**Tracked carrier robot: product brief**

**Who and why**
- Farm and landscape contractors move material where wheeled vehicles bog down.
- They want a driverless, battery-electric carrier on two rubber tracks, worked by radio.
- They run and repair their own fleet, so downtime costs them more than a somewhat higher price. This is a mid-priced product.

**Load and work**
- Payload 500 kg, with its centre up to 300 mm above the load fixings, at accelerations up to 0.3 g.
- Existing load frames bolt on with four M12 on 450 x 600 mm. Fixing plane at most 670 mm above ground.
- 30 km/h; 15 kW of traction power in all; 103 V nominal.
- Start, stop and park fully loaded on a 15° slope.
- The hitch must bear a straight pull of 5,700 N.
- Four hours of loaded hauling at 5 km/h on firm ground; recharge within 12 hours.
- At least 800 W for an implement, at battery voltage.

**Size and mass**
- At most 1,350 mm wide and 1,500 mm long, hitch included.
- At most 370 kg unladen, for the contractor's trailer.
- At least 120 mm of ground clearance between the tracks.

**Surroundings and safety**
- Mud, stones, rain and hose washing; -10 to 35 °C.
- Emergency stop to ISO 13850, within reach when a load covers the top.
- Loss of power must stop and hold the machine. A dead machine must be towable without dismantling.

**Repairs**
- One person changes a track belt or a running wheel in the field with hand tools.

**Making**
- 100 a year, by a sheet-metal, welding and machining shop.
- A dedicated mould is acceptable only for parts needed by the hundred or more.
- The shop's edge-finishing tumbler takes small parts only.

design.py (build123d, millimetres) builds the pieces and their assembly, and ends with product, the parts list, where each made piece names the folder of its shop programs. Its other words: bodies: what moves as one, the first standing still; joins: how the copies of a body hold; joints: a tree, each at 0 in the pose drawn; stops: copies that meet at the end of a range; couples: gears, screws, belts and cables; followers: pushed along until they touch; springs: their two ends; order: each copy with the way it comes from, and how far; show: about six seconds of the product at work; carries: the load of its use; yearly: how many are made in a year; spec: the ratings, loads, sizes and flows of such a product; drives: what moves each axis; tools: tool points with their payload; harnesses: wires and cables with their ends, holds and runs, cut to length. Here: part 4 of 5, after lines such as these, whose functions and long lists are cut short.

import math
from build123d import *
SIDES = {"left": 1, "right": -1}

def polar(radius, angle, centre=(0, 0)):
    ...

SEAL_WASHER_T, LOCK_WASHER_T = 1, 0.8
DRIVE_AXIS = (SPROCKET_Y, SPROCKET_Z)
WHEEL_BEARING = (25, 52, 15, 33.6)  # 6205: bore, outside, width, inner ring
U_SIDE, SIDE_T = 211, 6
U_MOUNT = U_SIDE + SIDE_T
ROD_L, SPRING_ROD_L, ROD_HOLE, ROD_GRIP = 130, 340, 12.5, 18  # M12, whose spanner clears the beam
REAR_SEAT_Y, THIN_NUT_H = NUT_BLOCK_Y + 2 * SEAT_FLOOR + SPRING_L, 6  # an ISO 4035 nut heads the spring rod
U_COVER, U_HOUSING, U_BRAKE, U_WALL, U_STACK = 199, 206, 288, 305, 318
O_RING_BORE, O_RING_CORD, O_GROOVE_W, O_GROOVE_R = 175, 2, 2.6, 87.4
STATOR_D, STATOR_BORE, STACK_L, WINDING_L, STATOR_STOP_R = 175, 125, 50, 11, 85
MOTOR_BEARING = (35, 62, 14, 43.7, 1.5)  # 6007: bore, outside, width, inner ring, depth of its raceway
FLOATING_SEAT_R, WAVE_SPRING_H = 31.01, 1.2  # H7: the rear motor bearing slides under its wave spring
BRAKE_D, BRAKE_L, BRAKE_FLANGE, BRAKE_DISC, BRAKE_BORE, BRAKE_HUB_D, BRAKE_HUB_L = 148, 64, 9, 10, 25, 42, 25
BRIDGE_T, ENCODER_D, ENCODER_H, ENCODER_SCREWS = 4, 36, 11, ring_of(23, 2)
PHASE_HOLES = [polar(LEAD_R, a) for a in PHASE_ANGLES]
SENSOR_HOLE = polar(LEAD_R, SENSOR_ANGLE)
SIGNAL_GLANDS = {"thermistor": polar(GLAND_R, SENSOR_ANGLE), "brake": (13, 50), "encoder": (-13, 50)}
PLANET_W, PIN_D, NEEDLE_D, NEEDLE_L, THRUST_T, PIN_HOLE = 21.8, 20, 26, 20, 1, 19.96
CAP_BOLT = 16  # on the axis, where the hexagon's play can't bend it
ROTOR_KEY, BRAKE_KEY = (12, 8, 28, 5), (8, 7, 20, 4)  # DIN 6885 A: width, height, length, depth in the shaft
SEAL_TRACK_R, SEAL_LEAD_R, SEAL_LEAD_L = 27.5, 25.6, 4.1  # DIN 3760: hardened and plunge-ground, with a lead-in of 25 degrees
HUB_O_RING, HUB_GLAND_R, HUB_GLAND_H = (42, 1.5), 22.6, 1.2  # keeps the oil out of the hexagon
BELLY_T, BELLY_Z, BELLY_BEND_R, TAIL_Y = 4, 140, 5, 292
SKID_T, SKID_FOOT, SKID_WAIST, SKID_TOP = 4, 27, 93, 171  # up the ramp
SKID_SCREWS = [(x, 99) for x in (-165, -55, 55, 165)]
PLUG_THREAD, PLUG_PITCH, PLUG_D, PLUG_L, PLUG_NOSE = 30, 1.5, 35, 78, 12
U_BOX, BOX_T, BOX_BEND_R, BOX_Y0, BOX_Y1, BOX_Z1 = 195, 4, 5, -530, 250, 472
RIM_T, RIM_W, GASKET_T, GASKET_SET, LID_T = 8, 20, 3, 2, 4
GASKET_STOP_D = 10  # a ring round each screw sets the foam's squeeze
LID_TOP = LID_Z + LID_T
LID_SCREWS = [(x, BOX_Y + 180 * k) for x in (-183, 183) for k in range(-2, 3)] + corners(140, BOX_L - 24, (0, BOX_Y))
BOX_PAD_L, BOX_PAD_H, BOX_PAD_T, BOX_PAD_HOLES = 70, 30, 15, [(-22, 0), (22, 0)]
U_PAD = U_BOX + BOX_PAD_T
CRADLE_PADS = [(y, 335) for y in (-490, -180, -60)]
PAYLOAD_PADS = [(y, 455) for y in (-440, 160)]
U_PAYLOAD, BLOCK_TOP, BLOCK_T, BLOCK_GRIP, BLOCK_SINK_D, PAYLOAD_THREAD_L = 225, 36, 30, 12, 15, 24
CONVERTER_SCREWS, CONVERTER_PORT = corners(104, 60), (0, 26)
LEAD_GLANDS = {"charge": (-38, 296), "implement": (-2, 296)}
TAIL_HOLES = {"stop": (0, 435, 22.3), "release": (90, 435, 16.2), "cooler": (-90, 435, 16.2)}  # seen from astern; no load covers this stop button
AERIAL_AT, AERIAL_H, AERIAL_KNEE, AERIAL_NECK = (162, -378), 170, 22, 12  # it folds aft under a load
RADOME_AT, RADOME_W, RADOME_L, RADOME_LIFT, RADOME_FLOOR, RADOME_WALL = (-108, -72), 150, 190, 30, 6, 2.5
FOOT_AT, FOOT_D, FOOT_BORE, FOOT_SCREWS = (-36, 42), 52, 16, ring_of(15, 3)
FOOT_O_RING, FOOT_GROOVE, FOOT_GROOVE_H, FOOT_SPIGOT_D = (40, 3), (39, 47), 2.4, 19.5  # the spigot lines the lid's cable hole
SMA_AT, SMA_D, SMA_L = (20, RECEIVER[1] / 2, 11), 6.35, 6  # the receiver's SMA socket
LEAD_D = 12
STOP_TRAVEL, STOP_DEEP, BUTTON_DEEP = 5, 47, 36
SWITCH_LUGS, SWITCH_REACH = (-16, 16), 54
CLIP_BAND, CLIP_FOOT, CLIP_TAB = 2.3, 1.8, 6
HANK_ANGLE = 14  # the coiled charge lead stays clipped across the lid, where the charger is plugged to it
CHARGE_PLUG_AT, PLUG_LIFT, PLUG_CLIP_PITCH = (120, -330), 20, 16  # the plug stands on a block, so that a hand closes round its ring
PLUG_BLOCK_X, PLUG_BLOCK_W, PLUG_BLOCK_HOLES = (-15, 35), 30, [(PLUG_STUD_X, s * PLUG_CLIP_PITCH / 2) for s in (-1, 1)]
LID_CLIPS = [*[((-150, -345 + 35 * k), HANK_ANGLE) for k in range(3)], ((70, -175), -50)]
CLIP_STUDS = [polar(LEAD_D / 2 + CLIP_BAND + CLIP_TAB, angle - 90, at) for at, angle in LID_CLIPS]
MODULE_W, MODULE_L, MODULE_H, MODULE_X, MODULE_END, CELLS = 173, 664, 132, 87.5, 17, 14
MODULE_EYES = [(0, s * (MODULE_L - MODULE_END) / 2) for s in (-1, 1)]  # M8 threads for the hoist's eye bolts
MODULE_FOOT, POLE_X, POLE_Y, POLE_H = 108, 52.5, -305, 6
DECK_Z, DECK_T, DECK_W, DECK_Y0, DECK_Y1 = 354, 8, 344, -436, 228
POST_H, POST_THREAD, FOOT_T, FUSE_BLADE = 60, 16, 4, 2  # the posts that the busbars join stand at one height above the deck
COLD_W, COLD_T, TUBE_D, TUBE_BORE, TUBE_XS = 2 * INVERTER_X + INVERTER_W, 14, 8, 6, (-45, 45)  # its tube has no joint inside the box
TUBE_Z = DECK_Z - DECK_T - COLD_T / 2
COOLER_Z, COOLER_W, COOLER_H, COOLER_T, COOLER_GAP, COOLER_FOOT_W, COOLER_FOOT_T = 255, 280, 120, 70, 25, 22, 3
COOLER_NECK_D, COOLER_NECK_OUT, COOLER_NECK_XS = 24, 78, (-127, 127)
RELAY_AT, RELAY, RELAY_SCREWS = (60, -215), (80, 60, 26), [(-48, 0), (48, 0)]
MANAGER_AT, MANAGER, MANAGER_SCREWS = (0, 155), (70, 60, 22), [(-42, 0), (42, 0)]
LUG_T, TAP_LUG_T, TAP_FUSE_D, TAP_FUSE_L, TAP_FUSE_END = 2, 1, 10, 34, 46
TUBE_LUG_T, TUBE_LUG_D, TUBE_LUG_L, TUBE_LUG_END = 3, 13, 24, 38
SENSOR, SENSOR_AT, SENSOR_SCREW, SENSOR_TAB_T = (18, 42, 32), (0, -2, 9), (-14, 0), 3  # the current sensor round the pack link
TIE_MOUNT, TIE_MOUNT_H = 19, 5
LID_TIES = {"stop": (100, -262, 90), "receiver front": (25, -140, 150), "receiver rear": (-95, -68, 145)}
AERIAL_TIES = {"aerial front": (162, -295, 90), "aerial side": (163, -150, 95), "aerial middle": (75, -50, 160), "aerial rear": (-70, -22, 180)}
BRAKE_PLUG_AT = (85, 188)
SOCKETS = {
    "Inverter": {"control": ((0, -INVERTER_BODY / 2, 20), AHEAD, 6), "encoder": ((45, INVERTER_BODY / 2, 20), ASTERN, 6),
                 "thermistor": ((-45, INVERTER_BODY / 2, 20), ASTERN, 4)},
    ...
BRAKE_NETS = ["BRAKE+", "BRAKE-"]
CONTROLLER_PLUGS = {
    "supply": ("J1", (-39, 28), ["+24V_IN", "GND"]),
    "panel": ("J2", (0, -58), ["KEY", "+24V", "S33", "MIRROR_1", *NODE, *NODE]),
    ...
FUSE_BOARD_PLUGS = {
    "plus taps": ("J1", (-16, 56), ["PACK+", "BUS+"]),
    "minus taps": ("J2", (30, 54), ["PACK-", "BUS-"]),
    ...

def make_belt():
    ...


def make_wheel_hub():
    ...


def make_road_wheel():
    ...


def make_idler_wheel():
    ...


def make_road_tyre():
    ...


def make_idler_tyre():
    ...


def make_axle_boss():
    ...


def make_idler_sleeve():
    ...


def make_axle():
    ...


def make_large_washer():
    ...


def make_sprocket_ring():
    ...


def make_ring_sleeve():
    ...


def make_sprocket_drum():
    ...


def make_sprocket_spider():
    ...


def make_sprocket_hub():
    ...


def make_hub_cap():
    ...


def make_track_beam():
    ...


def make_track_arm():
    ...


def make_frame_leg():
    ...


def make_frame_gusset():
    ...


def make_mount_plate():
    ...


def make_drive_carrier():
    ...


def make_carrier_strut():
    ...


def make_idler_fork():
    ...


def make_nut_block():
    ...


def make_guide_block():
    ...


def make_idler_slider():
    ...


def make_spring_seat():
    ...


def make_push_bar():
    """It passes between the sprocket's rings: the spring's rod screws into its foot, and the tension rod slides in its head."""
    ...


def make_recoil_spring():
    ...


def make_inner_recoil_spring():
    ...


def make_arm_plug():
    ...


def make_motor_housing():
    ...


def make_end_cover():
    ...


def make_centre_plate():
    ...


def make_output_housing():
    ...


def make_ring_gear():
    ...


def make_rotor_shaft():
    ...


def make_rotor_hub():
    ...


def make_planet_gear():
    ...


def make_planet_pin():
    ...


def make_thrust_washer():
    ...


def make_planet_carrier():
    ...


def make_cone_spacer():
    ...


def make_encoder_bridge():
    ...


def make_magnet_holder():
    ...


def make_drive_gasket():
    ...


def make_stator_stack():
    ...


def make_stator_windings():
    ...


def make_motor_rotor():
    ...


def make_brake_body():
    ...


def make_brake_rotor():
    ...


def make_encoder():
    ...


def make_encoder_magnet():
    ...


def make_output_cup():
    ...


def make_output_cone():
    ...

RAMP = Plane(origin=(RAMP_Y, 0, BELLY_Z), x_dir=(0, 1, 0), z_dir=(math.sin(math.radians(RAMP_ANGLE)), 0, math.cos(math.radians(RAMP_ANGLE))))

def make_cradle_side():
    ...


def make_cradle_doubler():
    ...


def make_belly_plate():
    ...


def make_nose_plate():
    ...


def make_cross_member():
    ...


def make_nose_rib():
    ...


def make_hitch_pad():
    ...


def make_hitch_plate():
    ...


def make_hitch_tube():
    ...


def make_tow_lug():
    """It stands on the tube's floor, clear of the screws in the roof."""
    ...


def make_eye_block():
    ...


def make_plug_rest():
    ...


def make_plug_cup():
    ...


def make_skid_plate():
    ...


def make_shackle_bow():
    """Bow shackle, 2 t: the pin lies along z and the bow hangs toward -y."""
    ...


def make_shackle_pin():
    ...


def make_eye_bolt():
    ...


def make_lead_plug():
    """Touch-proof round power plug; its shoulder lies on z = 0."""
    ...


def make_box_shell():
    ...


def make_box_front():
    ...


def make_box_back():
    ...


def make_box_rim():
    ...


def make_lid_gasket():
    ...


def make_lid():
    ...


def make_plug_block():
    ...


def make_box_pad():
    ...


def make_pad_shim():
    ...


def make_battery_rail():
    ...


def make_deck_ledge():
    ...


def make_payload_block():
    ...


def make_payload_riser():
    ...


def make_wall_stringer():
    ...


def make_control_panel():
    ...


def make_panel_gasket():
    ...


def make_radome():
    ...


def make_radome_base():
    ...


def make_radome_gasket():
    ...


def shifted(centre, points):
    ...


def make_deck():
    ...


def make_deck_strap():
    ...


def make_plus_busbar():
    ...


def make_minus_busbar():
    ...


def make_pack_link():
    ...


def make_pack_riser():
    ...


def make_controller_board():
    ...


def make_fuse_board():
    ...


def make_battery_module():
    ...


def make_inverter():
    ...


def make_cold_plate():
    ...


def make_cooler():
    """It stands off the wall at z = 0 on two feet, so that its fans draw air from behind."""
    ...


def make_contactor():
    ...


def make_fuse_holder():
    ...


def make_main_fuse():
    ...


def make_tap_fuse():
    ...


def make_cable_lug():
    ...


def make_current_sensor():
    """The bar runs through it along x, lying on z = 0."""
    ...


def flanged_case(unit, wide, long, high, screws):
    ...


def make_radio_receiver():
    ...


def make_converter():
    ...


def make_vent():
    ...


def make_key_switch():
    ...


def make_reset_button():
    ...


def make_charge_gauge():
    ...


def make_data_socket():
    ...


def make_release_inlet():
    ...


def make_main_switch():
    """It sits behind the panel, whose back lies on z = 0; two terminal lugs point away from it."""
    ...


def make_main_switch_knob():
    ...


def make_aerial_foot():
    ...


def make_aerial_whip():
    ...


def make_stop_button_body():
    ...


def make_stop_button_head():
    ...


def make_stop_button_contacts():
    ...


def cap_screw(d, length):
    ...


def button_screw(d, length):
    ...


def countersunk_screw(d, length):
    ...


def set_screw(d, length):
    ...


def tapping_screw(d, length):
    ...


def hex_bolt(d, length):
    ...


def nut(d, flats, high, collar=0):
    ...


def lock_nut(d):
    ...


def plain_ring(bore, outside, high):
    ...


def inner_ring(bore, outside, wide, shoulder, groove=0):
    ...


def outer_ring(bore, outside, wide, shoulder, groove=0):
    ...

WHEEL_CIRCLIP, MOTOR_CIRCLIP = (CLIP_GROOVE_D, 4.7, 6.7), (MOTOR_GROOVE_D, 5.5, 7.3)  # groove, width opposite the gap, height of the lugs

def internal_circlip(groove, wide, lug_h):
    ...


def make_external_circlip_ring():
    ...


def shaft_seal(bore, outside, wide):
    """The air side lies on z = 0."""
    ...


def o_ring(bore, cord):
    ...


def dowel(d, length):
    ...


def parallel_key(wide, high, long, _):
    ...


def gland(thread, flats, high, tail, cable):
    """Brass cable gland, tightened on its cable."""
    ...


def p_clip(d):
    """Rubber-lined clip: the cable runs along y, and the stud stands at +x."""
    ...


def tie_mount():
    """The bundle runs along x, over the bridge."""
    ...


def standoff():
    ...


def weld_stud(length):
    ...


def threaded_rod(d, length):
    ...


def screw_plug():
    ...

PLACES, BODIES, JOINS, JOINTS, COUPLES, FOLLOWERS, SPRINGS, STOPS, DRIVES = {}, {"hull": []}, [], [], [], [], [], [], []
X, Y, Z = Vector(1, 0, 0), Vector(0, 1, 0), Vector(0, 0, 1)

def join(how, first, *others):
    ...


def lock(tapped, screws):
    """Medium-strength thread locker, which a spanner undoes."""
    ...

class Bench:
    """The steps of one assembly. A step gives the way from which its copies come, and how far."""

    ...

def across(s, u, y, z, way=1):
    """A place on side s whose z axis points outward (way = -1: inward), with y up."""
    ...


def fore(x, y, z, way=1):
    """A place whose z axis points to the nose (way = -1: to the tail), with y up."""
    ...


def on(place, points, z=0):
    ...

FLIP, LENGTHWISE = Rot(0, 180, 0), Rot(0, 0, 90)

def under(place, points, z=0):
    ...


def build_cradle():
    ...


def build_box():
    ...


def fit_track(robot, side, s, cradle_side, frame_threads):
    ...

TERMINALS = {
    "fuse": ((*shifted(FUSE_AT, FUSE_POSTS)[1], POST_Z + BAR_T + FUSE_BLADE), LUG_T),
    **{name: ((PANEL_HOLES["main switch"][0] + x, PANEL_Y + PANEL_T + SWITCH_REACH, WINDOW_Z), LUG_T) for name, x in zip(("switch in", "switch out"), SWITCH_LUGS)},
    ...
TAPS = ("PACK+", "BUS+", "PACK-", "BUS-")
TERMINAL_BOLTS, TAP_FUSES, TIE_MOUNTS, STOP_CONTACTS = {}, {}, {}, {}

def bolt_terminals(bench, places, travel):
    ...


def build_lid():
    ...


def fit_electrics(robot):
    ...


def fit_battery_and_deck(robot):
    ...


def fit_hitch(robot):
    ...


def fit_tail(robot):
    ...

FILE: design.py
def build_robot():
    robot = Bench("robot")
    cradle, cradle_sides, frame_threads = build_cradle()
    robot.add(cradle)
    ramp = LENGTHWISE * RAMP.location
    robot.put("Skid plate", ramp * Pos(0, 0, -SKID_T), -Z, 20)
    robot.each("Button screw M8x20", under(ramp, SKID_SCREWS, -SKID_T), 25)
    robot.each("Lock nut M8", on(ramp, SKID_SCREWS, BELLY_T), 20)
    box = Bench("equipped box")
    weldment, pads = build_box()
    box.add(weldment)
    fit_electrics(box)
    fit_battery_and_deck(box)
    robot.add(box, Z, 300)
    for s in SIDES.values():
        for spot, ahead in zip(CRADLE_PADS[::-1], (110, 10, 10)):  # the rear shim is slid in under the converter
            robot.put("Pad shim", across(s, U_PAD, *spot), path=[[0, -ahead, 0], [0, 0, 40], [30 * s, 0, 0]])
        for spot in CRADLE_PADS:
            lock(pads[s][spot], robot.each("Bolt M8x20", on(across(s, U_MOUNT, *spot), BOX_PAD_HOLES), 25))
        for spot in PAYLOAD_PADS:
            robot.put("Pad shim", across(s, U_PAD, *spot), s * X, 20)  # it brings the load's threads to 450 apart
            robot.put("Payload block", across(s, U_SIDE, *spot), s * X, 20)
            lock(pads[s][spot], robot.each("Cap screw M8x25", on(across(s, U_SIDE, *spot), BOX_PAD_HOLES, BLOCK_GRIP), 45))
    for side, s in SIDES.items():
        fit_track(robot, side, s, cradle_sides[s], frame_threads[s])
    fit_hitch(robot)
    fit_tail(robot)
    robot.put("Cable lug", Pos(*TERMINALS["PACK+"][0]) * LENGTHWISE, Z, 100)  # the main cable's lug lies on the post, under the tap
    TAP_FUSES.update(zip(TAPS, robot.each("Tap fuse", [Pos(x, y, z + lugs - TAP_LUG_T) for (x, y, z), lugs in map(TERMINALS.get, TAPS)], 100)))
    TERMINAL_BOLTS.update(zip(TERMINALS, bolt_terminals(robot, [Pos(x, y, z + lugs) for (x, y, z), lugs in TERMINALS.values()], 100)))
    join("glue", "Box rim-1", robot.put("Lid gasket", Pos(0, 0, BOX_Z1 + RIM_T), Z, 30))
    robot.each("Gasket stop", on(Pos(0, 0, BOX_Z1 + RIM_T), LID_SCREWS), 30)
    robot.add(build_lid(), Z, 80)
    top = Pos(0, 0, LID_TOP)
    robot.each("Bonded seal M6", on(top, LID_SCREWS), 20)
    lock("Box rim-1", robot.each("Button screw M6x16", on(top, LID_SCREWS, SEAL_WASHER_T), 20))
    robot.each("P-clip 12", [top * Pos(*at) * Rot(0, 0, angle - 90) for at, angle in LID_CLIPS], 20)
    block = top * Pos(*CHARGE_PLUG_AT)
    robot.put("Plug block", block, Z, 40)
    clips = robot.each("P-clip 35", on(block, [(0, y) for _, y in PLUG_BLOCK_HOLES], PLUG_LIFT), 20)
    join("clamp", robot.put("Charge plug", block * fore(0, -33, PLUG_LIFT + PLUG_D / 2 + CLIP_BAND, -1), -Y, 70), *clips)
    feet = on(top, CLIP_STUDS, CLIP_FOOT) + on(block, PLUG_BLOCK_HOLES, PLUG_LIFT + CLIP_FOOT)
    robot.each("Washer M5", feet, 50)
    robot.each("Lock nut M5", [place * Pos(0, 0, 1) for place in feet], 50)
    return robot.steps


ORDER = build_robot()

# ---------------------------------------------------------------- wiring
# Traction rail, 103 V; at full power, with losses, implement and a low pack of 90 V, 197 A: two modules in series with the current sensor between them,
#   main fuse 250 A, main switch, a contactor in each pole, busbars, both inverters. Four taps, each with a 16 A fuse on its post, lead to the fuse board.
#   Ahead of the contactors: converter 3 A, and the charge lead, through K2 and K4. Behind them: the implement lead, through K3 and K5. Each lead carries 10 A and is fused at 12 A.
#   These are DC power relays with magnetic blow-out, one in each pole; each alone carries and breaks 20 A at 200 V DC, and the full pack has 118 V.
#   The minus contactor closes first, K1 precharges the bus through a resistor for 3 s at most, the plus contactor follows, and K3 and K5 come last.
#   The rail floats; the leads' green-yellow cores bond the hull through the fuse board's standoff and the bare deck.
#   The charger is outside the robot. Its plug bridges the pilot contacts, which wakes the controls without the key; it also feeds the converter if the pack is flat.
# Control rail, 24 V, 8 A, from the isolated converter to the controller: 2 A through the key switch, 5 A through the safety relay, 3 A to the cooler.
#   The safety relay and the inverters' logic run on ARM, which relays on the controller break while the charger or the brake release is plugged in.
# Each motor: its inverter, three 16 mm2 leads. Each encoder (5 V) and thermistor: its inverter's inputs, by screened cable.
# Both stop buttons and the radio stop lie in series in both channels of the safety relay, and its reset runs through both contactors' mirror contacts.
#   Its output SAFE_1 feeds the plus contactor and the brakes (1.7 A each, switched by Q7), SAFE_2 the minus contactor, and each one torque-off input of both inverters.
# To tow a dead robot, a 24 V battery on the release inlet at the tail lifts both brakes.
# CAN joins controller, inverters, battery manager, current sensor, receiver, gauge and data socket (pins 2 to 5, as CiA 303-1 has them).
# Its stubs are under 1 m long and run at 250 kbit/s, so they are single wires in their bundles.
HARNESSES = []
COLOURS = {**dict.fromkeys(("+24V", "+24V_F", "KEY", "ARM", "BRAKE+", "COOLER+", "RELEASE"), "red"), "GND": "black", "BRAKE-": "blue",
           "CAN_H": "yellow", "CAN_L": "green", "SAFE_1": "violet", "SAFE_2": "grey"}
OPEN_BOX = TERMINAL_BOLTS["fuse"]  # the box is wired while its lid is off


def harness(name, ends, runs, after=OPEN_BOX, **more):
    HARNESSES.append({"name": name, "after": after, "ends": ends, "runs": runs, **more})


def pose_on(copy, point, way):
    """A point and a direction of a copy, in the product's frame."""
    piece, number = copy.rsplit("-", 1)
    place = PLACES[piece][int(number) - 1]
    return list((place * Pos(*point)).position), list((place * Pos(*way)).position - place.position)


def end_on(copy, by, point, way, **more):
    at, out = pose_on(copy, point, way)
    return {"on": copy, "by": by, "at": at, "out": out, **more}


def plug(copy, socket="control", **more):
    mouth, out, pins = SOCKETS[copy.rsplit("-", 1)[0]][socket]
    return end_on(copy, f"Micro-Fit 2x{pins // 2}", mouth, out, row=[1, 0, 0], **more)


def lug(terminal, out, **more):
    return {"on": TERMINAL_BOLTS[terminal], "by": "ring M8", "at": list(TERMINALS[terminal][0]), "out": list(out), "row": [0, 0, 1], **more}


def controller(name, **more):
    return {"board": "Controller board-1", "ref": CONTROLLER_PLUGS[name][0], **more}


def fuse_board(name, **more):
    return {"board": "Fuse board-1", "ref": FUSE_BOARD_PLUGS[name][0], "out": [0, 0, 1], "keyed": "coding pins", **more}


def tie(name, bundle):
    at, along = pose_on(TIE_MOUNTS[name], (0, 0, TIE_MOUNT_H + bundle / 2 + 0.2), (1, 0, 0))
    return {"tie": TIE_MOUNTS[name], "at": at, "along": along}


def grip(copy, point, way=(0, 0, 1)):
    at, along = pose_on(copy, point, way)
    return {"by": copy, "at": at, "along": along}


def control_wires(name, to, pins, size="AWG22", amps=0.3, first=1):
    """Wires from these pins of a controller socket to the pins of an end, from its first onward."""
    nets = [CONTROLLER_PLUGS[name][2][pin - 1] for pin in pins]
    return [[net, f"controller.{pin}", f"{to}.{k}", f"{size} {COLOURS.get(net, 'white')}", 3.6 if to == "relay" and net in ("SAFE_1", "+24V_F") else amps]
            for k, (pin, net) in enumerate(zip(pins, nets), first)]


def brake_plug(s, way, **more):
    """One half of the pair that joins a brake's lead to the tail harness; its wires leave outward (way = 1) or inward."""
    x, y = BRAKE_PLUG_AT
    return {"by": "Micro-Fit 2x1", "at": [s * x, y, DECK_Z + 8], "out": list(s * way * X), "row": [0, 1, 0], **more}


def braided(*via):
    return {"via": list(via), "cover": "braid"}


def wire_drive(side, s, n):
    at = lambda u, point: list((across(s, u, *DRIVE_AXIS) * Pos(*point)).position)
    windings, inverter, back = f"Stator windings-{n}", f"Inverter-{n}", (0, 0, -1)
    for k, (phase, hole) in enumerate(zip("UVW", PHASE_HOLES)):
        harness(f"{side} phase {phase}",
                {"motor": end_on(windings, "lead", (*hole, -WINDING_L), back), "inverter": lug(f"{side} {phase}", Y, fitted_in_place=True)},
                [["motor", 126, at(U_BRAKE - BRAKE_L, hole), "gland", (228, 172, 122)[::s][k], "inverter"]],
                holds={"gland": grip(f"Gland M16-{3 * n - 2 + k}", (0, 0, 16))},
                wires=[[f"{side} {phase}", "motor.1", "inverter.1", "16 mm2 silicone orange", 80]])
    holds = {name: {"gland": grip(f"Gland M12-{3 * n - 2 + k}", (0, 0, 15))} for k, name in enumerate(SIGNAL_GLANDS)}
    inboard = {"left": {"thermistor": [155, "tie", 72], "brake": [100], "encoder": [120]}, "right": {"thermistor": [84], "brake": [115], "encoder": [145, "tie", 68]}}[side]
    for name in holds:
        if "tie" in inboard[name]:
            holds[name]["tie"] = tie(f"{side} {name}", 4.5)
    harness(f"{side} thermistor",
            {"motor": end_on(windings, "lead", (*SENSOR_HOLE, -WINDING_L), back), "inverter": plug(inverter, "thermistor", fitted_in_place=True)},
            [["motor", 125, at(U_BRAKE - BRAKE_L, SENSOR_HOLE), "gland", *inboard["thermistor"], "inverter"]], holds=holds["thermistor"],
            cables=[{"kind": "2x0.25 screened cable", "d": 4.3, "from": "motor", "to": "inverter", "cores": [["TEMP", "1", "1", "white", 0.01], ["TEMP_GND", "2", "2", "brown", 0.01]]}])
    x, y = SIGNAL_GLANDS["brake"]
    harness(f"{side} brake",
            {"brake": end_on(f"Brake body-{n}", "lead", (-x, y, BRAKE_L), Z), "plug": brake_plug(s, 1, mates=f"tail.{side} brake", fitted_in_place=True)},
            [["brake", 41, "gland", *inboard["brake"], "plug"]], holds=holds["brake"],
            cables=[{"kind": "2x0.5 cable", "d": 4.4, "from": "brake", "to": "plug", "cores": [[net, str(k), str(k), COLOURS[net], 1.7] for k, net in enumerate(BRAKE_NETS, 1)]}])
    signals = list(enumerate(zip(("+5V", "SIN+", "COS+", "0V", "SIN-", "COS-"), ("red", "white", "yellow", "black", "brown", "green")), 1))  # the screen goes to 0V
    harness(f"{side} encoder",
            {"encoder": end_on(f"Encoder-{n}", "lead", (0, ENCODER_D / 2, 4), Y, pitch=1.4), "strip": {"by": "strip", "at": at(U_COVER, SIGNAL_GLANDS["encoder"]), "along": [1, 0, 0]},
             "inverter": plug(inverter, "encoder", fitted_in_place=True, keyed="too short for the control socket")},
            [["encoder", 45, "strip", 15, "gland", *inboard["encoder"], "inverter"]], holds=holds["encoder"],
            wires=[[net, f"encoder.{k}", f"strip.{k}", f"AWG26 PTFE {colour}", 0.03] for k, (net, colour) in signals],
            cables=[{"kind": "6x0.14 screened cable, twisted in pairs", "d": 4.4, "from": "strip", "to": "inverter",
                     "cores": [[net, str(k), str(k), colour, 0.03] for k, (net, colour) in signals]}])
    harness(f"{side} inverter control",
            {"controller": controller(f"{side} inverter", keyed="alike in pins, marked left and right"), "inverter": plug(inverter)},
            [braided("controller", *{"left": [170, "tie", 46], "right": [115, "tie", 130]}[side], "inverter")], holds={"tie": tie(f"{side} inverter", 6)},
            wires=control_wires(f"{side} inverter", "inverter", range(1, 7), "AWG20"))
    harness(f"{side} cell monitor",
            {"manager": plug("Battery manager-1", side, keyed="alike in pins, marked left and right"), "module": plug(f"Battery module-{n}", "monitor")},
            [{"via": ["manager", 135, [s * 40, 222, DECK_Z - DECK_T], "module"], "cover": "twisted"}],
            wires=[["LINK_P", "manager.1", "module.1", "AWG24 white", 0.02], ["LINK_M", "manager.2", "module.2", "AWG24 blue", 0.02]])


def wire_power():
    main, tap = "50 mm2 silicone orange", "2.5 mm2 silicone orange"
    harness("fuse to main switch", {"fuse": lug("fuse", X), "switch": lug("switch in", Y)}, [["fuse", 175, "switch"]], wires=[["FUSED+", "fuse.1", "switch.1", main, 197]])
    crimped = {**end_on("Cable lug-1", "ring M8", (-TUBE_LUG_END, 0, TUBE_LUG_D / 2), -X, row=[0, 0, 1]), "on": TERMINAL_BOLTS["PACK+"], "drawn": "Cable lug-1"}
    harness("main switch to contactor", {"switch": lug("switch out", Y), "contactor": crimped}, [["switch", 221, "contactor"]],
            wires=[["PACK+", "switch.1", "contactor.1", main, 197]])
    fused = lambda net: end_on(TAP_FUSES[net], "lead", (-TAP_FUSE_END, 0, TAP_FUSE_D / 2), -X)
    for name, pole, lengths in (("plus taps", "+", (110, 145)), ("minus taps", "-", (190, 165))):
        harness(name, {"board": fuse_board(name), "pack": fused(f"PACK{pole}"), "bus": fused(f"BUS{pole}")},
                [["board", lengths[0], "pack"], ["board", lengths[1], "bus"]],
                wires=[[f"PACK{pole}", "board.1", "pack.1", tap, 10], [f"BUS{pole}", "board.2", "bus.1", tap, 10]])
    port = lambda x: end_on("Converter-1", "lead", (x, CONVERTER_PORT[1], 0), -Z, row=[0, 1, 0], pitch=3.2)
    harness("converter input", {"board": fuse_board("converter"), "converter": port(15)}, [["board", 150, [-112, -325, 395], "near", 102, "far", 140, "converter"]],
            holds={"near": tie("converter feed", 5), "far": tie("converter in", 5)},
            wires=[[net, f"board.{k}", f"converter.{k}", "0.75 mm2 600 V orange", 2.2] for k, net in enumerate(FUSE_BOARD_PLUGS["converter"][2], 1)])
    harness("converter output", {"controller": controller("supply"), "converter": port(-15)}, [["controller", 120, "near", 130, "far", 180, [-135, -100, 425], "converter"]],
            holds={"near": tie("supply", 5), "far": tie("converter out", 5)},
            wires=[["+24V_IN", "controller.1", "converter.1", "AWG16 red", 6.5], ["GND", "controller.2", "converter.2", "AWG16 black", 6.5]])


def behind(copy, by, deep, pitch):
    return end_on(copy, by, (0, 0, -deep), -Z, row=[1, 0, 0], pitch=pitch)


def stop_terminals(name, row, **more):
    return end_on(STOP_CONTACTS[name], "screw", (-10, 0, -34), -X, row=list(row), pitch=8, **more)

def wire_tail():
    """One trunk runs aft between the inverters, to the battery manager, both brakes and the units in the box's back."""
    harness("tail",
            {"controller": controller("tail"), "manager": plug("Battery manager-1", keyed="green housing"), "stop": stop_terminals("tail stop button", Z),
             "release": behind("Release inlet-1", "lead", 15, 3), "cooler": behind("Cooler socket-1", "lead", 15, 3),
             **{f"{side} brake": brake_plug(s, -1, mates=f"{side} brake.plug", keyed="alike in pins") for side, s in SIDES.items()}},
            [braided("controller", 150, [0, -210, 372], "front", 107, "middle", 97, "rear", 31, "branch", 95, "fork", 26, "fan"), ["branch", 55, "manager"],
             ["fan", 95, "left brake"], ["fan", 95, "right brake"], ["fan", 75, "stop"], ["fan", 130, "cooler"], ["fan", 130, "release"]],
            holds={**{name: tie(f"tail {name}", 9) for name in ("front", "middle", "rear", "fork")},
                   "branch": {"at": [0, 65, 367], "along": [0, 1, 0.15]}, "fan": {"at": [0, 180, 390], "along": [0, 1, 0.4]}},
            wires=[*control_wires("tail", "manager", range(1, 5)), *control_wires("tail", "left brake", (5, 6), "AWG20", 1.7),
                   *control_wires("tail", "right brake", (7, 8), "AWG20", 1.7), *control_wires("tail", "stop", range(9, 13), "AWG24"),
                   *control_wires("tail", "cooler", (13, 14), amps=1.3), *control_wires("tail", "release", (15, 16), "AWG20", 3.4)])
    harness("cooler", {"cooler": end_on("Cooler-1", "lead", (TAIL_HOLES["cooler"][0], COOLER_H / 2, COOLER_NECK_OUT / 2), Y), "plug": end_on("Cooler socket-1", "M12 4", (0, 0, 4), Z)},
            [["cooler", 145, "plug"]], "Payload riser-4",
            cables=[{"kind": "2x0.5 cable", "d": 5, "from": "cooler", "to": "plug", "cores": [["COOLER+", "1", "1", "red", 1.3], ["COOLER-", "2", "2", "black", 1.3]]}])
    for name, x, neck in zip(("coolant feed", "coolant return"), TUBE_XS, COOLER_NECK_XS):
        inward = -math.copysign(1, x) * X
        port = Vector(neck, TAIL_Y + COOLER_NECK_OUT, TUBE_Z) + inward * COOLER_NECK_D / 2
        harness(name, {"plate": end_on("Cold plate-1", "fitting", (x, TAIL_Y, -COLD_T / 2), Y), "cooler": {"on": "Cooler-1", "by": "fitting", "at": list(port), "out": list(inward)}},
                [["plate", 119, "cooler"]], "Payload riser-4", cables=[{"kind": "EPDM coolant hose, bore 8", "d": 13, "from": "plate", "to": "cooler"}])


def wire_controls():
    harness("safety relay", {"controller": controller("safety relay"), "relay": plug("Safety relay-1")}, [["controller", 85, "relay"]],
            wires=control_wires("safety relay", "relay", range(1, 13), "AWG20"))
    harness("coil link", {"controller": controller("coil link", keyed="a series of its own, alike at both ends"), "board": fuse_board("coil link")}, [["controller", 110, "board"]],
            wires=control_wires("coil link", "board", range(1, 7)))
    harness("current sensor",
            {"controller": controller("current sensor", keyed="reaches only its own socket"),
             "sensor": end_on("Current sensor-1", "lead", (SENSOR[0] / 2, 0, 20), X, row=[0, 1, 0])},
            [{"via": ["controller", 80, "sensor"], "cover": "twisted"}], wires=control_wires("current sensor", "sensor", range(1, 5)))
    for name, contactor, way, length in (("plus coil", "Contactor-1", 1, 160), ("minus coil", "Contactor-2", -1, 55)):
        harness(name, {"controller": controller(name, keyed="each reaches only its own socket"), "coil": end_on(contactor, "lead", (way * 28, 0, 44), way * X, row=[0, 1, 0])},
                [{"via": ["controller", length, "coil"], "cover": "twisted"}], wires=control_wires(name, "coil", range(1, 5), "AWG20"))
    harness("panel",
            {"controller": controller("panel", keyed="too short for the lid's socket"), "gauge": plug("Charge gauge-1"), "key": behind("Key switch-1", "screw", BUTTON_DEEP, 8),
             "reset": behind("Reset button-1", "screw", BUTTON_DEEP, 8), "data": behind("Data socket-1", "lead", 15, 2)},
            [["controller", 55, "fork", 55, "gauge"], ["fork", 85, "reset"], ["fork", 100, "data"], ["controller", 100, "tie", 150, "key"]],
            holds={"fork": {"at": [66, -432, 414], "along": [0.4, -1, 0.2]}, "tie": tie("key", 3)},
            wires=[*control_wires("panel", "key", (1, 2), amps=1), *control_wires("panel", "reset", (3, 4)),
                   *control_wires("panel", "gauge", range(5, 9)), *control_wires("panel", "data", range(9, 13), first=2)])
    foot = shifted(RADOME_AT, [FOOT_AT])[0]
    harness("lid",
            {"controller": controller("lid", after="@lid", keyed="yellow housing"), "receiver": plug("Radio receiver-1"),
             "stop": stop_terminals("stop button", Y, after=TIE_MOUNTS["stop"])},
            [braided("controller", 260, [45, -365, 430], [75, -345, 462], "stop tie", 28, "fork", 128, "receiver front tie", 142, "receiver rear tie", 145, [*foot, LID_TOP], "receiver"),
             ["fork", 60, "stop"]], "Radio receiver-1",
            holds={"fork": {"at": [98, -236, 470], "along": [0, 1, 0]}, **{f"{name} tie": {**tie(name, 6.5), "after": TIE_MOUNTS[name]} for name in LID_TIES}},
            wires=control_wires("lid", "receiver", range(1, 9), "AWG24") + control_wires("lid", "stop", range(9, 13), "AWG24"))
    harness("aerial",
            {"aerial": end_on("Aerial foot-1", "lead", (0, 0, -AERIAL_NECK), -Z), "receiver": end_on("Radio receiver-1", "SMA", Vector(SMA_AT) + SMA_L * Y, Y)},
            [["aerial", 100, "aerial front", 148, [168, -200, 474], "aerial side", 150, "aerial middle", 152, "aerial rear", 190, [foot[0] + 4, foot[1] + 3, LID_TOP], "receiver"]], "Radio receiver-1",
            holds={name: {**tie(name, 2.8), "after": TIE_MOUNTS[name]} for name in AERIAL_TIES},
            cables=[{"kind": "RG174 coax", "d": 2.8, "from": "aerial", "to": "receiver"}])


def hank_turn(k, droop, rise):
    """Points of the charge lead's turn that starts at clip k: over the right edge, back along the lid, and round toward the next clip."""
    frame, wide, long = Pos(*LID_CLIPS[k][0], LID_TOP + LEAD_D / 2 + CLIP_BAND) * Rot(0, 0, HANK_ANGLE), 130, 170
    near = [(*polar(wide / 2, 270 - a, (-38, wide / 2)), -droop * math.sin(math.radians(a)) ** 2) for a in (45, 90, 135)]
    far = [(*polar(wide / 2 - 17, 90 - a, (long, wide / 2 + 17)), rise) for a in (0, 60, 120, 180)]
    return [list((frame * Pos(*point)).position) for point in [*near, (20, wide, 1), *far]]


def wire_lead(name, n, inside, outside, holds, after, amps):
    x, z = LEAD_GLANDS[name]
    nets = list(zip(FUSE_BOARD_PLUGS[name][2], ("brown", "blue", "green-yellow", "black", "grey"), (amps, amps, 0, 1, 1), (2.5, 2.5, 2.5, 0.5, 0.5)))
    coupler = f"{name.capitalize()} plug-1"
    harness(f"{name} lead",
            {"board": fuse_board(name, fitted_in_place=True), "strip": {"by": "strip", "at": [x, BOX_Y0 + 47, z + 56], "along": [0, 0, 1]},
             "plug": {**end_on(coupler, f"M23 {len(nets)}", (0, 0, PLUG_L), Z, amps=25, mm2=4), "drawn": coupler}},
            [["board", inside, [x, -425, 400], [x, -470, 376], "strip", 102, "gland", *outside, "plug"]], after,
            holds={"gland": grip(f"Gland M20-{n}", (0, 0, 19)), **holds},
            wires=[[net, f"board.{k}", f"strip.{k}", f"{mm2} mm2 flex {colour}", load] for k, (net, colour, load, mm2) in enumerate(nets, 1)],
            cables=[{"kind": f"{len(nets)}x2.5 orange cable", "d": LEAD_D, "from": "strip", "to": "plug",
                     "cores": [[net, str(k), str(k), f"{colour} {mm2} mm2", load] for k, (net, colour, load, mm2) in enumerate(nets, 1)]}])


for count, (track, sign) in enumerate(SIDES.items(), 1):
    wire_drive(track, sign, count)
wire_power()
wire_controls()
wire_tail()
wire_lead("implement", 2, 145, [360, [-2, -597, 345], [-2, -600, 440], [0, -654, 492], [0, -708, 445]], {}, OPEN_BOX, 10)
wire_lead("charge", 1, 147, [545, [-38, -597, 345], [-38, -596, 450], [-42, -540, 508], [-52, -400, 502], "clip 1", 820, *hank_turn(0, 55, 25),
                        "clip 2", 810, *hank_turn(1, 42, 30), "clip 3", 570, *hank_turn(2, 25, 0)[:4], [-20, -125, 495], "clip 4", 133],
          {f"clip {k}": grip(f"P-clip {LEAD_D}-{k}", (0, 0, LEAD_D / 2 + CLIP_BAND), Y) for k in (1, 2, 3, 4)}, "Charge plug-1", 10)


# ---------------------------------------------------------------- the product
def copies(piece, shape):
    return [place * shape for place in PLACES[piece]]


def made(folder, material, finish):
    return {"folder": folder, "material": material, "finish": finish}


def bought(name, material, finish, grams, threads=(), **more):
    return {"bought": name, "material": material, "finish": finish, "grams": grams, **({"threads": threads} if threads else {}), **more}


def male(d, pitch, z0, z1):
    return [{"male": True, "d": d, "pitch": pitch, "from": [0, 0, z0], "to": [0, 0, z1]}]


def female(d, pitch, z0, z1, point=(0, 0)):
    return [{"male": False, "d": d, "pitch": pitch, "from": [*point, z0], "to": [*point, z1]}]


def posts(points, top):
    return [thread for point in points for thread in female(8, 1.25, top, top - POST_THREAD, point)]


SWITCH_THREADS = [{"male": False, "d": 8, "pitch": 1.25, "from": [x, 0, -SWITCH_REACH], "to": [x, -POST_THREAD, -SWITCH_REACH]} for x in SWITCH_LUGS]
PAYLOAD_BLOCKS = [f"Payload block-{k}" for k in (1, 2, 3, 4)]
BLACK, OLIVE, GREY = "#1c1c1f paint", "#5c6638 paint", "#66666a paint"
MOTOR = "frameless permanent-magnet motor 175 x 50, bore 105, 100 V 7.5 kW, 24 N m rated, 72 N m peak, with thermistor"
BRAKE = "spring-applied holding brake 36 N m (the 32 N m size with stronger springs), 24 V 40 W, 148 x 64, with flange and rear lead"
ENCODER = "on-axis magnetic sine and cosine encoder 36 mm, 5 V, with its magnet"
TAPER = "taper roller bearing 32008, 40 x 68 x 19"
SHACKLE = "bow shackle 2 t, 13 mm, with screw pin 16 mm, galvanised"
ISOLATOR = "battery main switch 300 A 150 V DC, panel mount with gasket, IP67"
GAUGE = "battery charge gauge 52 mm, CAN, 24 V 1 W, IP67"
STOP = "emergency stop button 22 mm, 40 mm head, twist release, 2 NC, with panel gasket, IP65"
AERIAL = "whip aerial 433 MHz, 170 mm, with friction knee, M16 foot, gasket and coax lead, IP67"

if __name__ == "__main__":
    assembly = Compound(children=[
        *copies("Belly plate", make_belly_plate()),  # Belly plate
        *copies("Cross member", make_cross_member()),  # Cross member
        *copies("Nose plate", make_nose_plate()),  # Nose plate
        *copies("Nose rib", make_nose_rib()),  # Nose rib
        *copies("Hitch pad", make_hitch_pad()),  # Hitch pad
        *copies("Hitch plate", make_hitch_plate()),  # Hitch plate
        *copies("Hitch tube", make_hitch_tube()),  # Hitch tube
        *copies("Tow lug", make_tow_lug()),  # Tow lug
        *copies("Eye block", make_eye_block()),  # Eye block
        *copies("Cradle side", make_cradle_side()),  # Cradle side
        *copies("Cradle doubler", make_cradle_doubler()),  # Cradle doubler
        *copies("Skid plate", make_skid_plate()),  # Skid plate
        *copies("Plug rest", make_plug_rest()),  # Plug rest
        *copies("Plug cup", make_plug_cup()),  # Plug cup
        *copies("Box shell", make_box_shell()),  # Box shell
        *copies("Box front", make_box_front()),  # Box front
        *copies("Box back", make_box_back()),  # Box back
        *copies("Box rim", make_box_rim()),  # Box rim
        *copies("Lid", make_lid()),  # Lid
        *copies("Plug block", make_plug_block()),  # Plug block
        *copies("Box pad", make_box_pad()),  # Box pad
        *copies("Wall stringer", make_wall_stringer()),  # Wall stringer
        *copies("Battery rail", make_battery_rail()),  # Battery rail
        *copies("Deck ledge", make_deck_ledge()),  # Deck ledge
        *copies("Pad shim", make_pad_shim()),  # Pad shim
        *copies("Payload block", make_payload_block()),  # Payload block
        *copies("Payload riser", make_payload_riser()),  # Payload riser
        *copies("Control panel", make_control_panel()),  # Control panel
        *copies("Lid gasket", make_lid_gasket()),  # Lid gasket
        *copies("Panel gasket", make_panel_gasket()),  # Panel gasket
        *copies("Drive gasket", make_drive_gasket()),  # Drive gasket
        *copies("Radome gasket", make_radome_gasket()),  # Radome gasket
        *copies("Radome", make_radome()),  # Radome
        *copies("Radome base", make_radome_base()),  # Radome base
        *copies("Track beam", make_track_beam()),  # Track beam
        *copies("Track arm", make_track_arm()),  # Track arm
        *copies("Frame leg", make_frame_leg()),  # Frame leg
        *copies("Frame gusset", make_frame_gusset()),  # Frame gusset
        *copies("Mount plate", make_mount_plate()),  # Mount plate
        *copies("Drive carrier", make_drive_carrier()),  # Drive carrier
        *copies("Carrier strut", make_carrier_strut()),  # Carrier strut
        *copies("Idler fork", make_idler_fork()),  # Idler fork
        *copies("Nut block", make_nut_block()),  # Nut block
        *copies("Guide block", make_guide_block()),  # Guide block
        *copies("Axle boss", make_axle_boss()),  # Axle boss
        *copies("Idler sleeve", make_idler_sleeve()),  # Idler sleeve
        *copies("Axle", make_axle()),  # Axle
        *copies("Idler slider", make_idler_slider()),  # Idler slider
        *copies("Spring seat", make_spring_seat()),  # Spring seat
        *copies("Push bar", make_push_bar()),  # Push bar
        *copies("Recoil spring", make_recoil_spring()),  # Recoil spring
        *copies("Inner recoil spring", make_inner_recoil_spring()),  # Inner recoil spring
        *copies("Wheel hub", make_wheel_hub()),  # Wheel hub
        *copies("Road wheel", make_road_wheel()),  # Road wheel
        *copies("Idler wheel", make_idler_wheel()),  # Idler wheel
        *copies("Road tyre", make_road_tyre()),  # Road tyre
        *copies("Idler tyre", make_idler_tyre()),  # Idler tyre
        *copies("Sprocket ring", make_sprocket_ring()),  # Sprocket ring
        *copies("Ring sleeve", make_ring_sleeve()),  # Ring sleeve
        *copies("Sprocket drum", make_sprocket_drum()),  # Sprocket drum
        *copies("Sprocket spider", make_sprocket_spider()),  # Sprocket spider
        *copies("Sprocket hub", make_sprocket_hub()),  # Sprocket hub
        *copies("Hub cap", make_hub_cap()),  # Hub cap
        *copies("Motor housing", make_motor_housing()),  # Motor housing
        *copies("End cover", make_end_cover()),  # End cover
        *copies("Centre plate", make_centre_plate()),  # Centre plate
        *copies("Output housing", make_output_housing()),  # Output housing
        *copies("Rotor hub", make_rotor_hub()),  # Rotor hub
        *copies("Rotor shaft", make_rotor_shaft()),  # Rotor shaft
        *copies("Planet gear", make_planet_gear()),  # Planet gear
        *copies("Planet pin", make_planet_pin()),  # Planet pin
        *copies("Ring gear", make_ring_gear()),  # Ring gear
        *copies("Planet carrier", make_planet_carrier()),  # Planet carrier
        *copies("Cone spacer", make_cone_spacer()),  # Cone spacer
        *copies("Thrust washer", make_thrust_washer()),  # Thrust washer
        *copies("Encoder bridge", make_encoder_bridge()),  # Encoder bridge
        *copies("Magnet holder", make_magnet_holder()),  # Magnet holder
        *copies("Deck", make_deck()),  # Deck
        *copies("Deck strap", make_deck_strap()),  # Deck strap
        *copies("Plus busbar", make_plus_busbar()),  # Plus busbar
        *copies("Minus busbar", make_minus_busbar()),  # Minus busbar
        *copies("Pack link", make_pack_link()),  # Pack link
        *copies("Pack riser", make_pack_riser()),  # Pack riser
        *copies("Controller board", make_controller_board()),  # Controller board
        *copies("Fuse board", make_fuse_board()),  # Fuse board
        *copies("Large washer M10", make_large_washer()),  # Large washer M10
        *copies("Belt", make_belt()),  # Belt
        *copies("Stator stack", make_stator_stack()),  # Stator stack
        *copies("Stator windings", make_stator_windings()),  # Stator windings
        *copies("Motor rotor", make_motor_rotor()),  # Motor rotor
        *copies("Brake body", make_brake_body()),  # Brake body
        *copies("Brake rotor", make_brake_rotor()),  # Brake rotor
        *copies("Encoder", make_encoder()),  # Encoder
        *copies("Encoder magnet", make_encoder_magnet()),  # Encoder magnet
        *copies("Output cup", make_output_cup()),  # Output cup
        *copies("Output cone", make_output_cone()),  # Output cone
        *copies("Motor bearing inner", inner_ring(*MOTOR_BEARING)),  # Motor bearing inner
        *copies("Motor bearing outer", outer_ring(*MOTOR_BEARING)),  # Motor bearing outer
        *copies("Wheel bearing inner", inner_ring(*WHEEL_BEARING)),  # Wheel bearing inner
        *copies("Wheel bearing outer", outer_ring(*WHEEL_BEARING)),  # Wheel bearing outer
        *copies("Needle bearing", plain_ring(PIN_D + 0.04, NEEDLE_D, NEEDLE_L)),  # Needle bearing
        *copies("Motor seal", shaft_seal(35, 52, 7)),  # Motor seal
        *copies("Output seal", shaft_seal(2 * SEAL_TRACK_R, 72, 8)),  # Output seal
        *copies("O-ring", o_ring(O_RING_BORE, O_RING_CORD)),  # O-ring
        *copies("Hub O-ring", o_ring(*HUB_O_RING)),  # Hub O-ring
        *copies("Foot O-ring", o_ring(*FOOT_O_RING)),  # Foot O-ring
        *copies("Wave spring", plain_ring(54.5, 61, WAVE_SPRING_H)),  # Wave spring
        *copies("Bonded seal M6", plain_ring(6.7, 11, SEAL_WASHER_T)),  # Bonded seal M6
        *copies("Bonded seal M5", plain_ring(5.7, 10, SEAL_WASHER_T)),  # Bonded seal M5
        *copies("Gasket stop", plain_ring(6.4, GASKET_STOP_D, GASKET_SET)),  # Gasket stop
        *copies("Drive gasket stop", plain_ring(6.4, GASKET_STOP_D, U_COVER - U_BOX)),  # Drive gasket stop
        *copies("Lock washer M8", plain_ring(8.4, 13, LOCK_WASHER_T)),  # Lock washer M8
        *copies("Wheel circlip", internal_circlip(*WHEEL_CIRCLIP)),  # Wheel circlip
        *copies("Motor circlip", internal_circlip(*MOTOR_CIRCLIP)),  # Motor circlip
        *copies("Shaft circlip", make_external_circlip_ring()),  # Shaft circlip
        *copies("Rotor key", parallel_key(*ROTOR_KEY)),  # Rotor key
        *copies("Brake key", parallel_key(*BRAKE_KEY)),  # Brake key
        *copies("Drain plug", screw_plug()),  # Drain plug
        *copies("Vent plug", screw_plug()),  # Vent plug
        *copies("Arm plug", make_arm_plug()),  # Arm plug
        *copies("Shackle bow", make_shackle_bow()),  # Shackle bow
        *copies("Shackle pin", make_shackle_pin()),  # Shackle pin
        *copies("Eye bolt", make_eye_bolt()),  # Eye bolt
        *copies("Battery module", make_battery_module()),  # Battery module
        *copies("Inverter", make_inverter()),  # Inverter
        *copies("Cold plate", make_cold_plate()),  # Cold plate
        *copies("Cooler", make_cooler()),  # Cooler
        *copies("Contactor", make_contactor()),  # Contactor
        *copies("Fuse holder", make_fuse_holder()),  # Fuse holder
        *copies("Main fuse", make_main_fuse()),  # Main fuse
        *copies("Tap fuse", make_tap_fuse()),  # Tap fuse
        *copies("Cable lug", make_cable_lug()),  # Cable lug
        *copies("Current sensor", make_current_sensor()),  # Current sensor
        *copies("Safety relay", flanged_case("Safety relay", *RELAY, RELAY_SCREWS)),  # Safety relay
        *copies("Battery manager", flanged_case("Battery manager", *MANAGER, MANAGER_SCREWS)),  # Battery manager
        *copies("Radio receiver", make_radio_receiver()),  # Radio receiver
        *copies("Aerial foot", make_aerial_foot()),  # Aerial foot
        *copies("Aerial whip", make_aerial_whip()),  # Aerial whip
        *copies("Converter", make_converter()),  # Converter
        *copies("Vent", make_vent()),  # Vent
        *copies("Main switch", make_main_switch()),  # Main switch
        *copies("Main switch knob", make_main_switch_knob()),  # Main switch knob
        *copies("Key switch", make_key_switch()),  # Key switch
        *copies("Reset button", make_reset_button()),  # Reset button
        *copies("Charge gauge", make_charge_gauge()),  # Charge gauge
        *copies("Gauge ring", plain_ring(51.5, 60, 8)),  # Gauge ring
        *copies("Data socket", make_data_socket()),  # Data socket
        *copies("Cooler socket", make_data_socket()),  # Cooler socket
        *copies("Release inlet", make_release_inlet()),  # Release inlet
        *copies("Stop button body", make_stop_button_body()),  # Stop button body
        *copies("Stop button head", make_stop_button_head()),  # Stop button head
        *copies("Stop button contacts", make_stop_button_contacts()),  # Stop button contacts
        *copies("Implement plug", make_lead_plug()),  # Implement plug
        *copies("Charge plug", make_lead_plug()),  # Charge plug
        *copies("Gland M12", gland(12, 14, 19, 6, 4.5)),  # Gland M12
        *copies("Gland M16", gland(16, 18, 21, 6, 8)),  # Gland M16
        *copies("Gland M20", gland(20, 24, 24, 7, LEAD_D + 0.4)),  # Gland M20
        *copies("Tube gland", gland(16, 18, 21, 7, TUBE_D)),  # Tube gland
        *copies("Panel nut M16", nut(16, 19, 3)),  # Panel nut M16
        *copies("Panel nut M20", nut(20, 24, 3)),  # Panel nut M20
        *copies("Panel nut M22", nut(22, 27, 4)),  # Panel nut M22
        *copies("Panel nut M30", nut(30, 36, 5)),  # Panel nut M30
        *copies("P-clip 12", p_clip(LEAD_D)),  # P-clip 12
        *copies("P-clip 35", p_clip(PLUG_D)),  # P-clip 35
        *copies("Tie mount", tie_mount()),  # Tie mount
        *copies("Standoff", standoff()),  # Standoff
        *copies("Weld nut M12", nut(12, 19, 10)),  # Weld nut M12
        *copies("Weld nut M6", nut(6, 11, 5)),  # Weld nut M6
        *copies("Tension rod", threaded_rod(12, ROD_L)),  # Tension rod
        *copies("Spring rod", threaded_rod(12, SPRING_ROD_L)),  # Spring rod
        *copies("Nut M12", nut(12, 18, 10.8)),  # Nut M12
        *copies("Thin nut M12", nut(12, 18, THIN_NUT_H)),  # Thin nut M12
        *copies("Bolt M16x35", hex_bolt(CAP_BOLT, 35)),  # Bolt M16x35
        *copies("Bolt M12x30", hex_bolt(12, 30)),  # Bolt M12x30
        *copies("Bolt M12x25", hex_bolt(12, 25)),  # Bolt M12x25
        *copies("Bolt M10x40", hex_bolt(10, 40)),  # Bolt M10x40
        *copies("Bolt M10x20", hex_bolt(10, 20)),  # Bolt M10x20
        *copies("Bolt M8x20", hex_bolt(8, 20)),  # Bolt M8x20
        *copies("Bolt M8x16", hex_bolt(8, 16)),  # Bolt M8x16
        *copies("Cap screw M10x50", cap_screw(10, 50)),  # Cap screw M10x50
        *copies("Cap screw M10x25", cap_screw(10, 25)),  # Cap screw M10x25
        *copies("Cap screw M8x25", cap_screw(8, 25)),  # Cap screw M8x25
        *copies("Cap screw M6x120", cap_screw(6, 120)),  # Cap screw M6x120
        *copies("Cap screw M6x80", cap_screw(6, 80)),  # Cap screw M6x80
        *copies("Cap screw M6x70", cap_screw(6, 70)),  # Cap screw M6x70
        *copies("Cap screw M6x16", cap_screw(6, 16)),  # Cap screw M6x16
        *copies("Cap screw M6x12", cap_screw(6, 12)),  # Cap screw M6x12
        *copies("Cap screw M5x30", cap_screw(5, 30)),  # Cap screw M5x30
        *copies("Cap screw M5x16", cap_screw(5, 16)),  # Cap screw M5x16
        *copies("Cap screw M5x12", cap_screw(5, 12)),  # Cap screw M5x12
        *copies("Cap screw M3x6", cap_screw(3, 6)),  # Cap screw M3x6
        *copies("Button screw M8x20", button_screw(8, 20)),  # Button screw M8x20
        *copies("Button screw M6x16", button_screw(6, 16)),  # Button screw M6x16
        *copies("Button screw M5x12", button_screw(5, 12)),  # Button screw M5x12
        *copies("Countersunk screw M4x16", countersunk_screw(4, 16)),  # Countersunk screw M4x16
        *copies("Set screw M6x10", set_screw(6, 10)),  # Set screw M6x10
        *copies("Tapping screw", tapping_screw(4.2, 13)),  # Tapping screw
        *copies("Long tapping screw", tapping_screw(4.2, 19)),  # Long tapping screw
        *copies("Lock nut M8", lock_nut(8)),  # Lock nut M8
        *copies("Lock nut M5", lock_nut(5)),  # Lock nut M5
        *copies("Weld stud M5", weld_stud(10)),  # Weld stud M5
        *copies("Long weld stud M5", weld_stud(10 + PLUG_LIFT)),  # Long weld stud M5
        *copies("Washer M5", plain_ring(5.3, 10, 1)),  # Washer M5
        *copies("Washer M10", plain_ring(10.5, 20, 2)),  # Washer M10
        *copies("Washer M12", plain_ring(13, 24, 2.5)),  # Washer M12
        *copies("Ring dowel", dowel(6, 24)),  # Ring dowel
        *copies("Frame dowel", dowel(10, 16)),  # Frame dowel
    ])

product = {
    "name": "Tracked carrier robot",
    "yearly": 100,
    "pieces": {
        "Belly plate": made("belly_plate", "structural steel S355", BLACK),
        "Cross member": made("cross_member", "structural steel S355", BLACK),
        "Nose plate": made("nose_plate", "structural steel S355", BLACK),
        "Nose rib": made("nose_rib", "structural steel S355", BLACK),
        "Hitch pad": made("hitch_pad", "structural steel S355", BLACK),
        "Hitch plate": made("hitch_plate", "structural steel S355", BLACK),
        "Hitch tube": made("hitch_tube", "structural steel S355", BLACK),
        "Tow lug": made("tow_lug", "structural steel S355", BLACK),
        "Eye block": made("eye_block", "structural steel S355", BLACK),
        "Cradle side": made("cradle_side", "structural steel S355", BLACK),
        "Cradle doubler": made("cradle_doubler", "structural steel S355", BLACK),
        "Skid plate": made("skid_plate", "aluminium 5052-H32", "aluminium"),
        "Plug rest": made("plug_rest", "structural steel S355", "zinc steel"),
        "Plug cup": made("plug_cup", "aluminium 6061-T6", "aluminium"),
        "Box shell": made("box_shell", "aluminium 5052-H32", OLIVE),
        "Box front": made("box_front", "aluminium 5052-H32", OLIVE),
        "Box back": made("box_back", "aluminium 5052-H32", OLIVE),
        "Box rim": made("box_rim", "aluminium 5052-H32", OLIVE),
        "Lid": made("lid", "aluminium 5052-H32", OLIVE),
        "Plug block": made("plug_block", "acetal (POM)", "black plastic"),
        "Box pad": made("box_pad", "aluminium 6061-T6", OLIVE),
        "Wall stringer": made("wall_stringer", "aluminium 6061-T6", OLIVE),
        "Battery rail": made("battery_rail", "aluminium 6061-T6", OLIVE),
        "Deck ledge": made("deck_ledge", "aluminium 6061-T6", OLIVE),
        "Pad shim": made("pad_shim", "stainless steel 304", "stainless steel"),
        "Payload block": made("payload_block", "mild steel S235", BLACK),
        "Payload riser": made("payload_riser", "steel C45", "zinc steel"),
        "Control panel": made("control_panel", "aluminium 5052-H32", BLACK),
        "Lid gasket": made("lid_gasket", "foam", "black rubber"),
        "Panel gasket": made("panel_gasket", "foam", "black rubber"),
        "Drive gasket": made("drive_gasket", "foam", "black rubber"),
        "Radome gasket": made("radome_gasket", "foam", "black rubber"),
        "Radome": made("radome", "PA12", "white paint"),
        "Radome base": made("radome_base", "PA12", "white paint"),
        "Track beam": made("track_beam", "structural steel S355", BLACK),
        "Track arm": made("track_arm", "structural steel S355", BLACK),
        "Frame leg": made("frame_leg", "structural steel S355", BLACK),
        "Frame gusset": made("frame_gusset", "structural steel S355", BLACK),
        "Mount plate": made("mount_plate", "structural steel S355", BLACK),
        "Drive carrier": made("drive_carrier", "structural steel S355", BLACK),
        "Carrier strut": made("carrier_strut", "structural steel S355", BLACK),
        "Idler fork": made("idler_fork", "structural steel S355", BLACK),
        "Nut block": made("nut_block", "structural steel S355", BLACK),
        "Guide block": made("guide_block", "structural steel S355", BLACK),
        "Axle boss": made("axle_boss", "structural steel S355", BLACK),
        "Idler sleeve": made("idler_sleeve", "structural steel S355", "zinc steel"),
        "Axle": made("axle", "steel C45", "zinc steel"),
        "Idler slider": made("idler_slider", "mild steel S235", "zinc steel"),
        "Spring seat": made("spring_seat", "steel C45", "zinc steel"),
        "Push bar": made("push_bar", "steel C45", "zinc steel"),
        "Recoil spring": made("recoil_spring", "spring steel", BLACK),
        "Inner recoil spring": made("inner_recoil_spring", "spring steel", BLACK),
        "Wheel hub": made("wheel_hub", "aluminium 6061-T6", "black anodised aluminium"),
        "Road wheel": made("road_wheel", "PA6-GF30", "#3a3a3e plastic"),
        "Idler wheel": made("idler_wheel", "PA6-GF30", "#3a3a3e plastic"),
        "Road tyre": made("road_tyre", "rubber NR", "black rubber"),
        "Idler tyre": made("idler_tyre", "rubber NR", "black rubber"),
        "Sprocket ring": made("sprocket_ring", "HDPE", "black plastic"),
        "Ring sleeve": made("ring_sleeve", "structural steel S355", "zinc steel"),
        "Sprocket drum": made("sprocket_drum", "aluminium 6061-T6", BLACK),
        "Sprocket spider": made("sprocket_spider", "aluminium 6061-T6", BLACK),
        "Sprocket hub": made("sprocket_hub", "alloy steel 42CrMo4", GREY),
        "Hub cap": made("hub_cap", "structural steel S355", "zinc steel"),
        "Motor housing": made("motor_housing", "aluminium 6061-T6", "black anodised aluminium"),
        "End cover": made("end_cover", "aluminium 6061-T6", "black anodised aluminium"),
        "Centre plate": made("centre_plate", "aluminium 6061-T6", "black anodised aluminium"),
        "Output housing": made("output_housing", "aluminium 6061-T6", "black anodised aluminium"),
        "Rotor hub": made("rotor_hub", "aluminium 6061-T6", "aluminium"),
        "Rotor shaft": made("rotor_shaft", "case-hardening steel 16MnCr5", "steel"),
        "Planet gear": made("planet_gear", "case-hardening steel 16MnCr5", "steel"),
        "Planet pin": made("planet_pin", "case-hardening steel 16MnCr5", "steel"),
        "Ring gear": made("ring_gear", "alloy steel 42CrMo4", "steel"),
        "Planet carrier": made("planet_carrier", "alloy steel 42CrMo4", "steel"),
        "Cone spacer": made("cone_spacer", "alloy steel 42CrMo4", "steel"),
        "Thrust washer": made("thrust_washer", "phosphor bronze", "bronze"),
        "Encoder bridge": made("encoder_bridge", "stainless steel 304", "stainless steel"),
        "Magnet holder": made("magnet_holder", "brass C360", "brass"),
        "Deck": made("deck", "aluminium 6061-T6", "aluminium"),
        "Deck strap": made("deck_strap", "aluminium 6061-T6", "aluminium"),
        "Plus busbar": made("plus_busbar", "copper", "tin"),
        "Minus busbar": made("minus_busbar", "copper", "tin"),
        "Pack link": made("pack_link", "copper", "tin"),
        "Pack riser": made("pack_riser", "copper", "orange paint"),
        "Controller board": made("controller_board", "FR4", "green"),
        "Fuse board": made("fuse_board", "FR4", "green"),
        "Large washer M10": made("large_washer", "structural steel S355", "zinc steel"),
        "Belt": bought("endless rubber track belt 300 x 65 x 36, fabric cords and glass-fibre rods", "rubber", "#38383c rubber", 15500, flexible=True),
        "Stator stack": bought(MOTOR, "laminated silicon steel", "steel", 4300),
        "Stator windings": bought(MOTOR, "copper, potted", "copper", 1300),
        "Motor rotor": bought(MOTOR, "steel ring with neodymium magnets", "nickel", 1250),
        "Brake body": bought(BRAKE, "mild steel S235", "zinc steel", 4930),
        "Brake rotor": bought(BRAKE, "steel hub, aluminium disc with linings", "black linings", 415),
        "Encoder": bought(ENCODER, "zinc die casting", "zinc", 40),
        "Encoder magnet": bought(ENCODER, "neodymium magnet", "nickel", 2.4),
        "Output cup": bought(TAPER, "bearing steel 100Cr6", "ground steel", 89),
        "Output cone": bought(TAPER, "bearing steel 100Cr6", "ground steel", 181),
        "Motor bearing inner": bought("ball bearing 6007-2RS C3, 35 x 62 x 14", "bearing steel 100Cr6", "ground steel", 50),
        "Motor bearing outer": bought("ball bearing 6007-2RS C3, 35 x 62 x 14", "bearing steel 100Cr6", "ground steel", 105),
        "Wheel bearing inner": {"bought": "BEARING 6205"},
        "Wheel bearing outer": {"bought": "BEARING 6205"},
        "Needle bearing": bought("drawn cup needle bearing HK2020, 20 x 26 x 20", "bearing steel 100Cr6", "bright steel", 24),
        "Motor seal": bought("rotary shaft seal 35 x 52 x 7, type A, nbr", "rubber NBR", "black rubber", 18),
        "Output seal": bought("rotary shaft seal 55 x 72 x 8, type AS, nbr", "rubber NBR", "black rubber", 31),
        "O-ring": {"bought": "ORING 175x2"},
        "Hub O-ring": {"bought": "ORING 42x1.5"},
        "Foot O-ring": {"bought": "ORING 40x3"},
        "Wave spring": bought("wave spring washer for 62 mm bearings, 54.5 x 61 x 0.5, 3.5 free, 250 N as fitted", "spring steel", "blackened spring steel", 2.4),
        "Bonded seal M6": bought("bonded seal M6, 6.7 x 11 x 1, nitrile, 400 bar", "steel ring with nitrile lip", "zinc steel", 0.4),
        "Bonded seal M5": bought("bonded seal M5, 5.7 x 10 x 1, nitrile, 400 bar", "steel ring with nitrile lip", "zinc steel", 0.3),
        "Gasket stop": bought("spacer ring 6.4 x 10 x 2, aluminium", "aluminium", "aluminium", 0.25),
        "Drive gasket stop": bought("spacer ring 6.4 x 10 x 4, aluminium", "aluminium", "aluminium", 0.5),
        "Lock washer M8": bought("serrated conical spring washer M8, 8.4 x 13 x 0.8", "spring steel", "zinc steel", 0.5),
        "Wheel circlip": bought("bore circlip DIN 472 52 x 2, groove 55 x 2.15", "spring steel", "blackened spring steel", 8.8, flexible=True),
        "Motor circlip": bought("bore circlip DIN 472 62 x 2, groove 65 x 2.15", "spring steel", "blackened spring steel", 11.5, flexible=True),
        "Shaft circlip": bought("shaft circlip DIN 471 25 x 1.2, groove 23.9 x 1.3", "spring steel", "blackened spring steel", 1.8, flexible=True),
        "Rotor key": bought("parallel key DIN6885 A 12 x 8 x 28, steel C45", "steel C45", "bright steel", 19),
        "Brake key": bought("parallel key DIN6885 A 8 x 7 x 20, steel C45", "steel C45", "bright steel", 8),
        "Drain plug": bought("magnetic screw plug DIN908 M10x1 with seal", "mild steel S235", "zinc steel", 7, male(10, 1, 0, -8)),
        "Vent plug": bought("breather plug M10x1 with seal", "brass", "brass", 7, male(10, 1, 0, -8)),
        "Arm plug": bought("tube plug for rectangular tube 80 x 60 x 4", "LDPE", "black plastic", 24),
        "Shackle bow": bought(SHACKLE, "forged steel", "zinc steel", 260, female(16, 2, -11, -24)),
        "Shackle pin": bought(SHACKLE, "forged steel", "zinc steel", 105, male(16, 2, -34, -49)),

        "Eye bolt": bought("eye bolt DIN580 M10, 230 kg, steel C15E, zinc-plated", "forged steel C15E", "zinc steel", 93, male(10, 1.5, 0, -17)),
        "Battery module": bought("lithium-ion battery module 14S, 51.8 V 94 Ah, with cell monitor, thermistors, protection and two lifting threads", "prismatic cells in an aluminium frame", "aluminium", 31000, posts([(-POLE_X, POLE_Y), (POLE_X, POLE_Y)], MODULE_H + POLE_H) + posts(MODULE_EYES, MODULE_H - 3)),
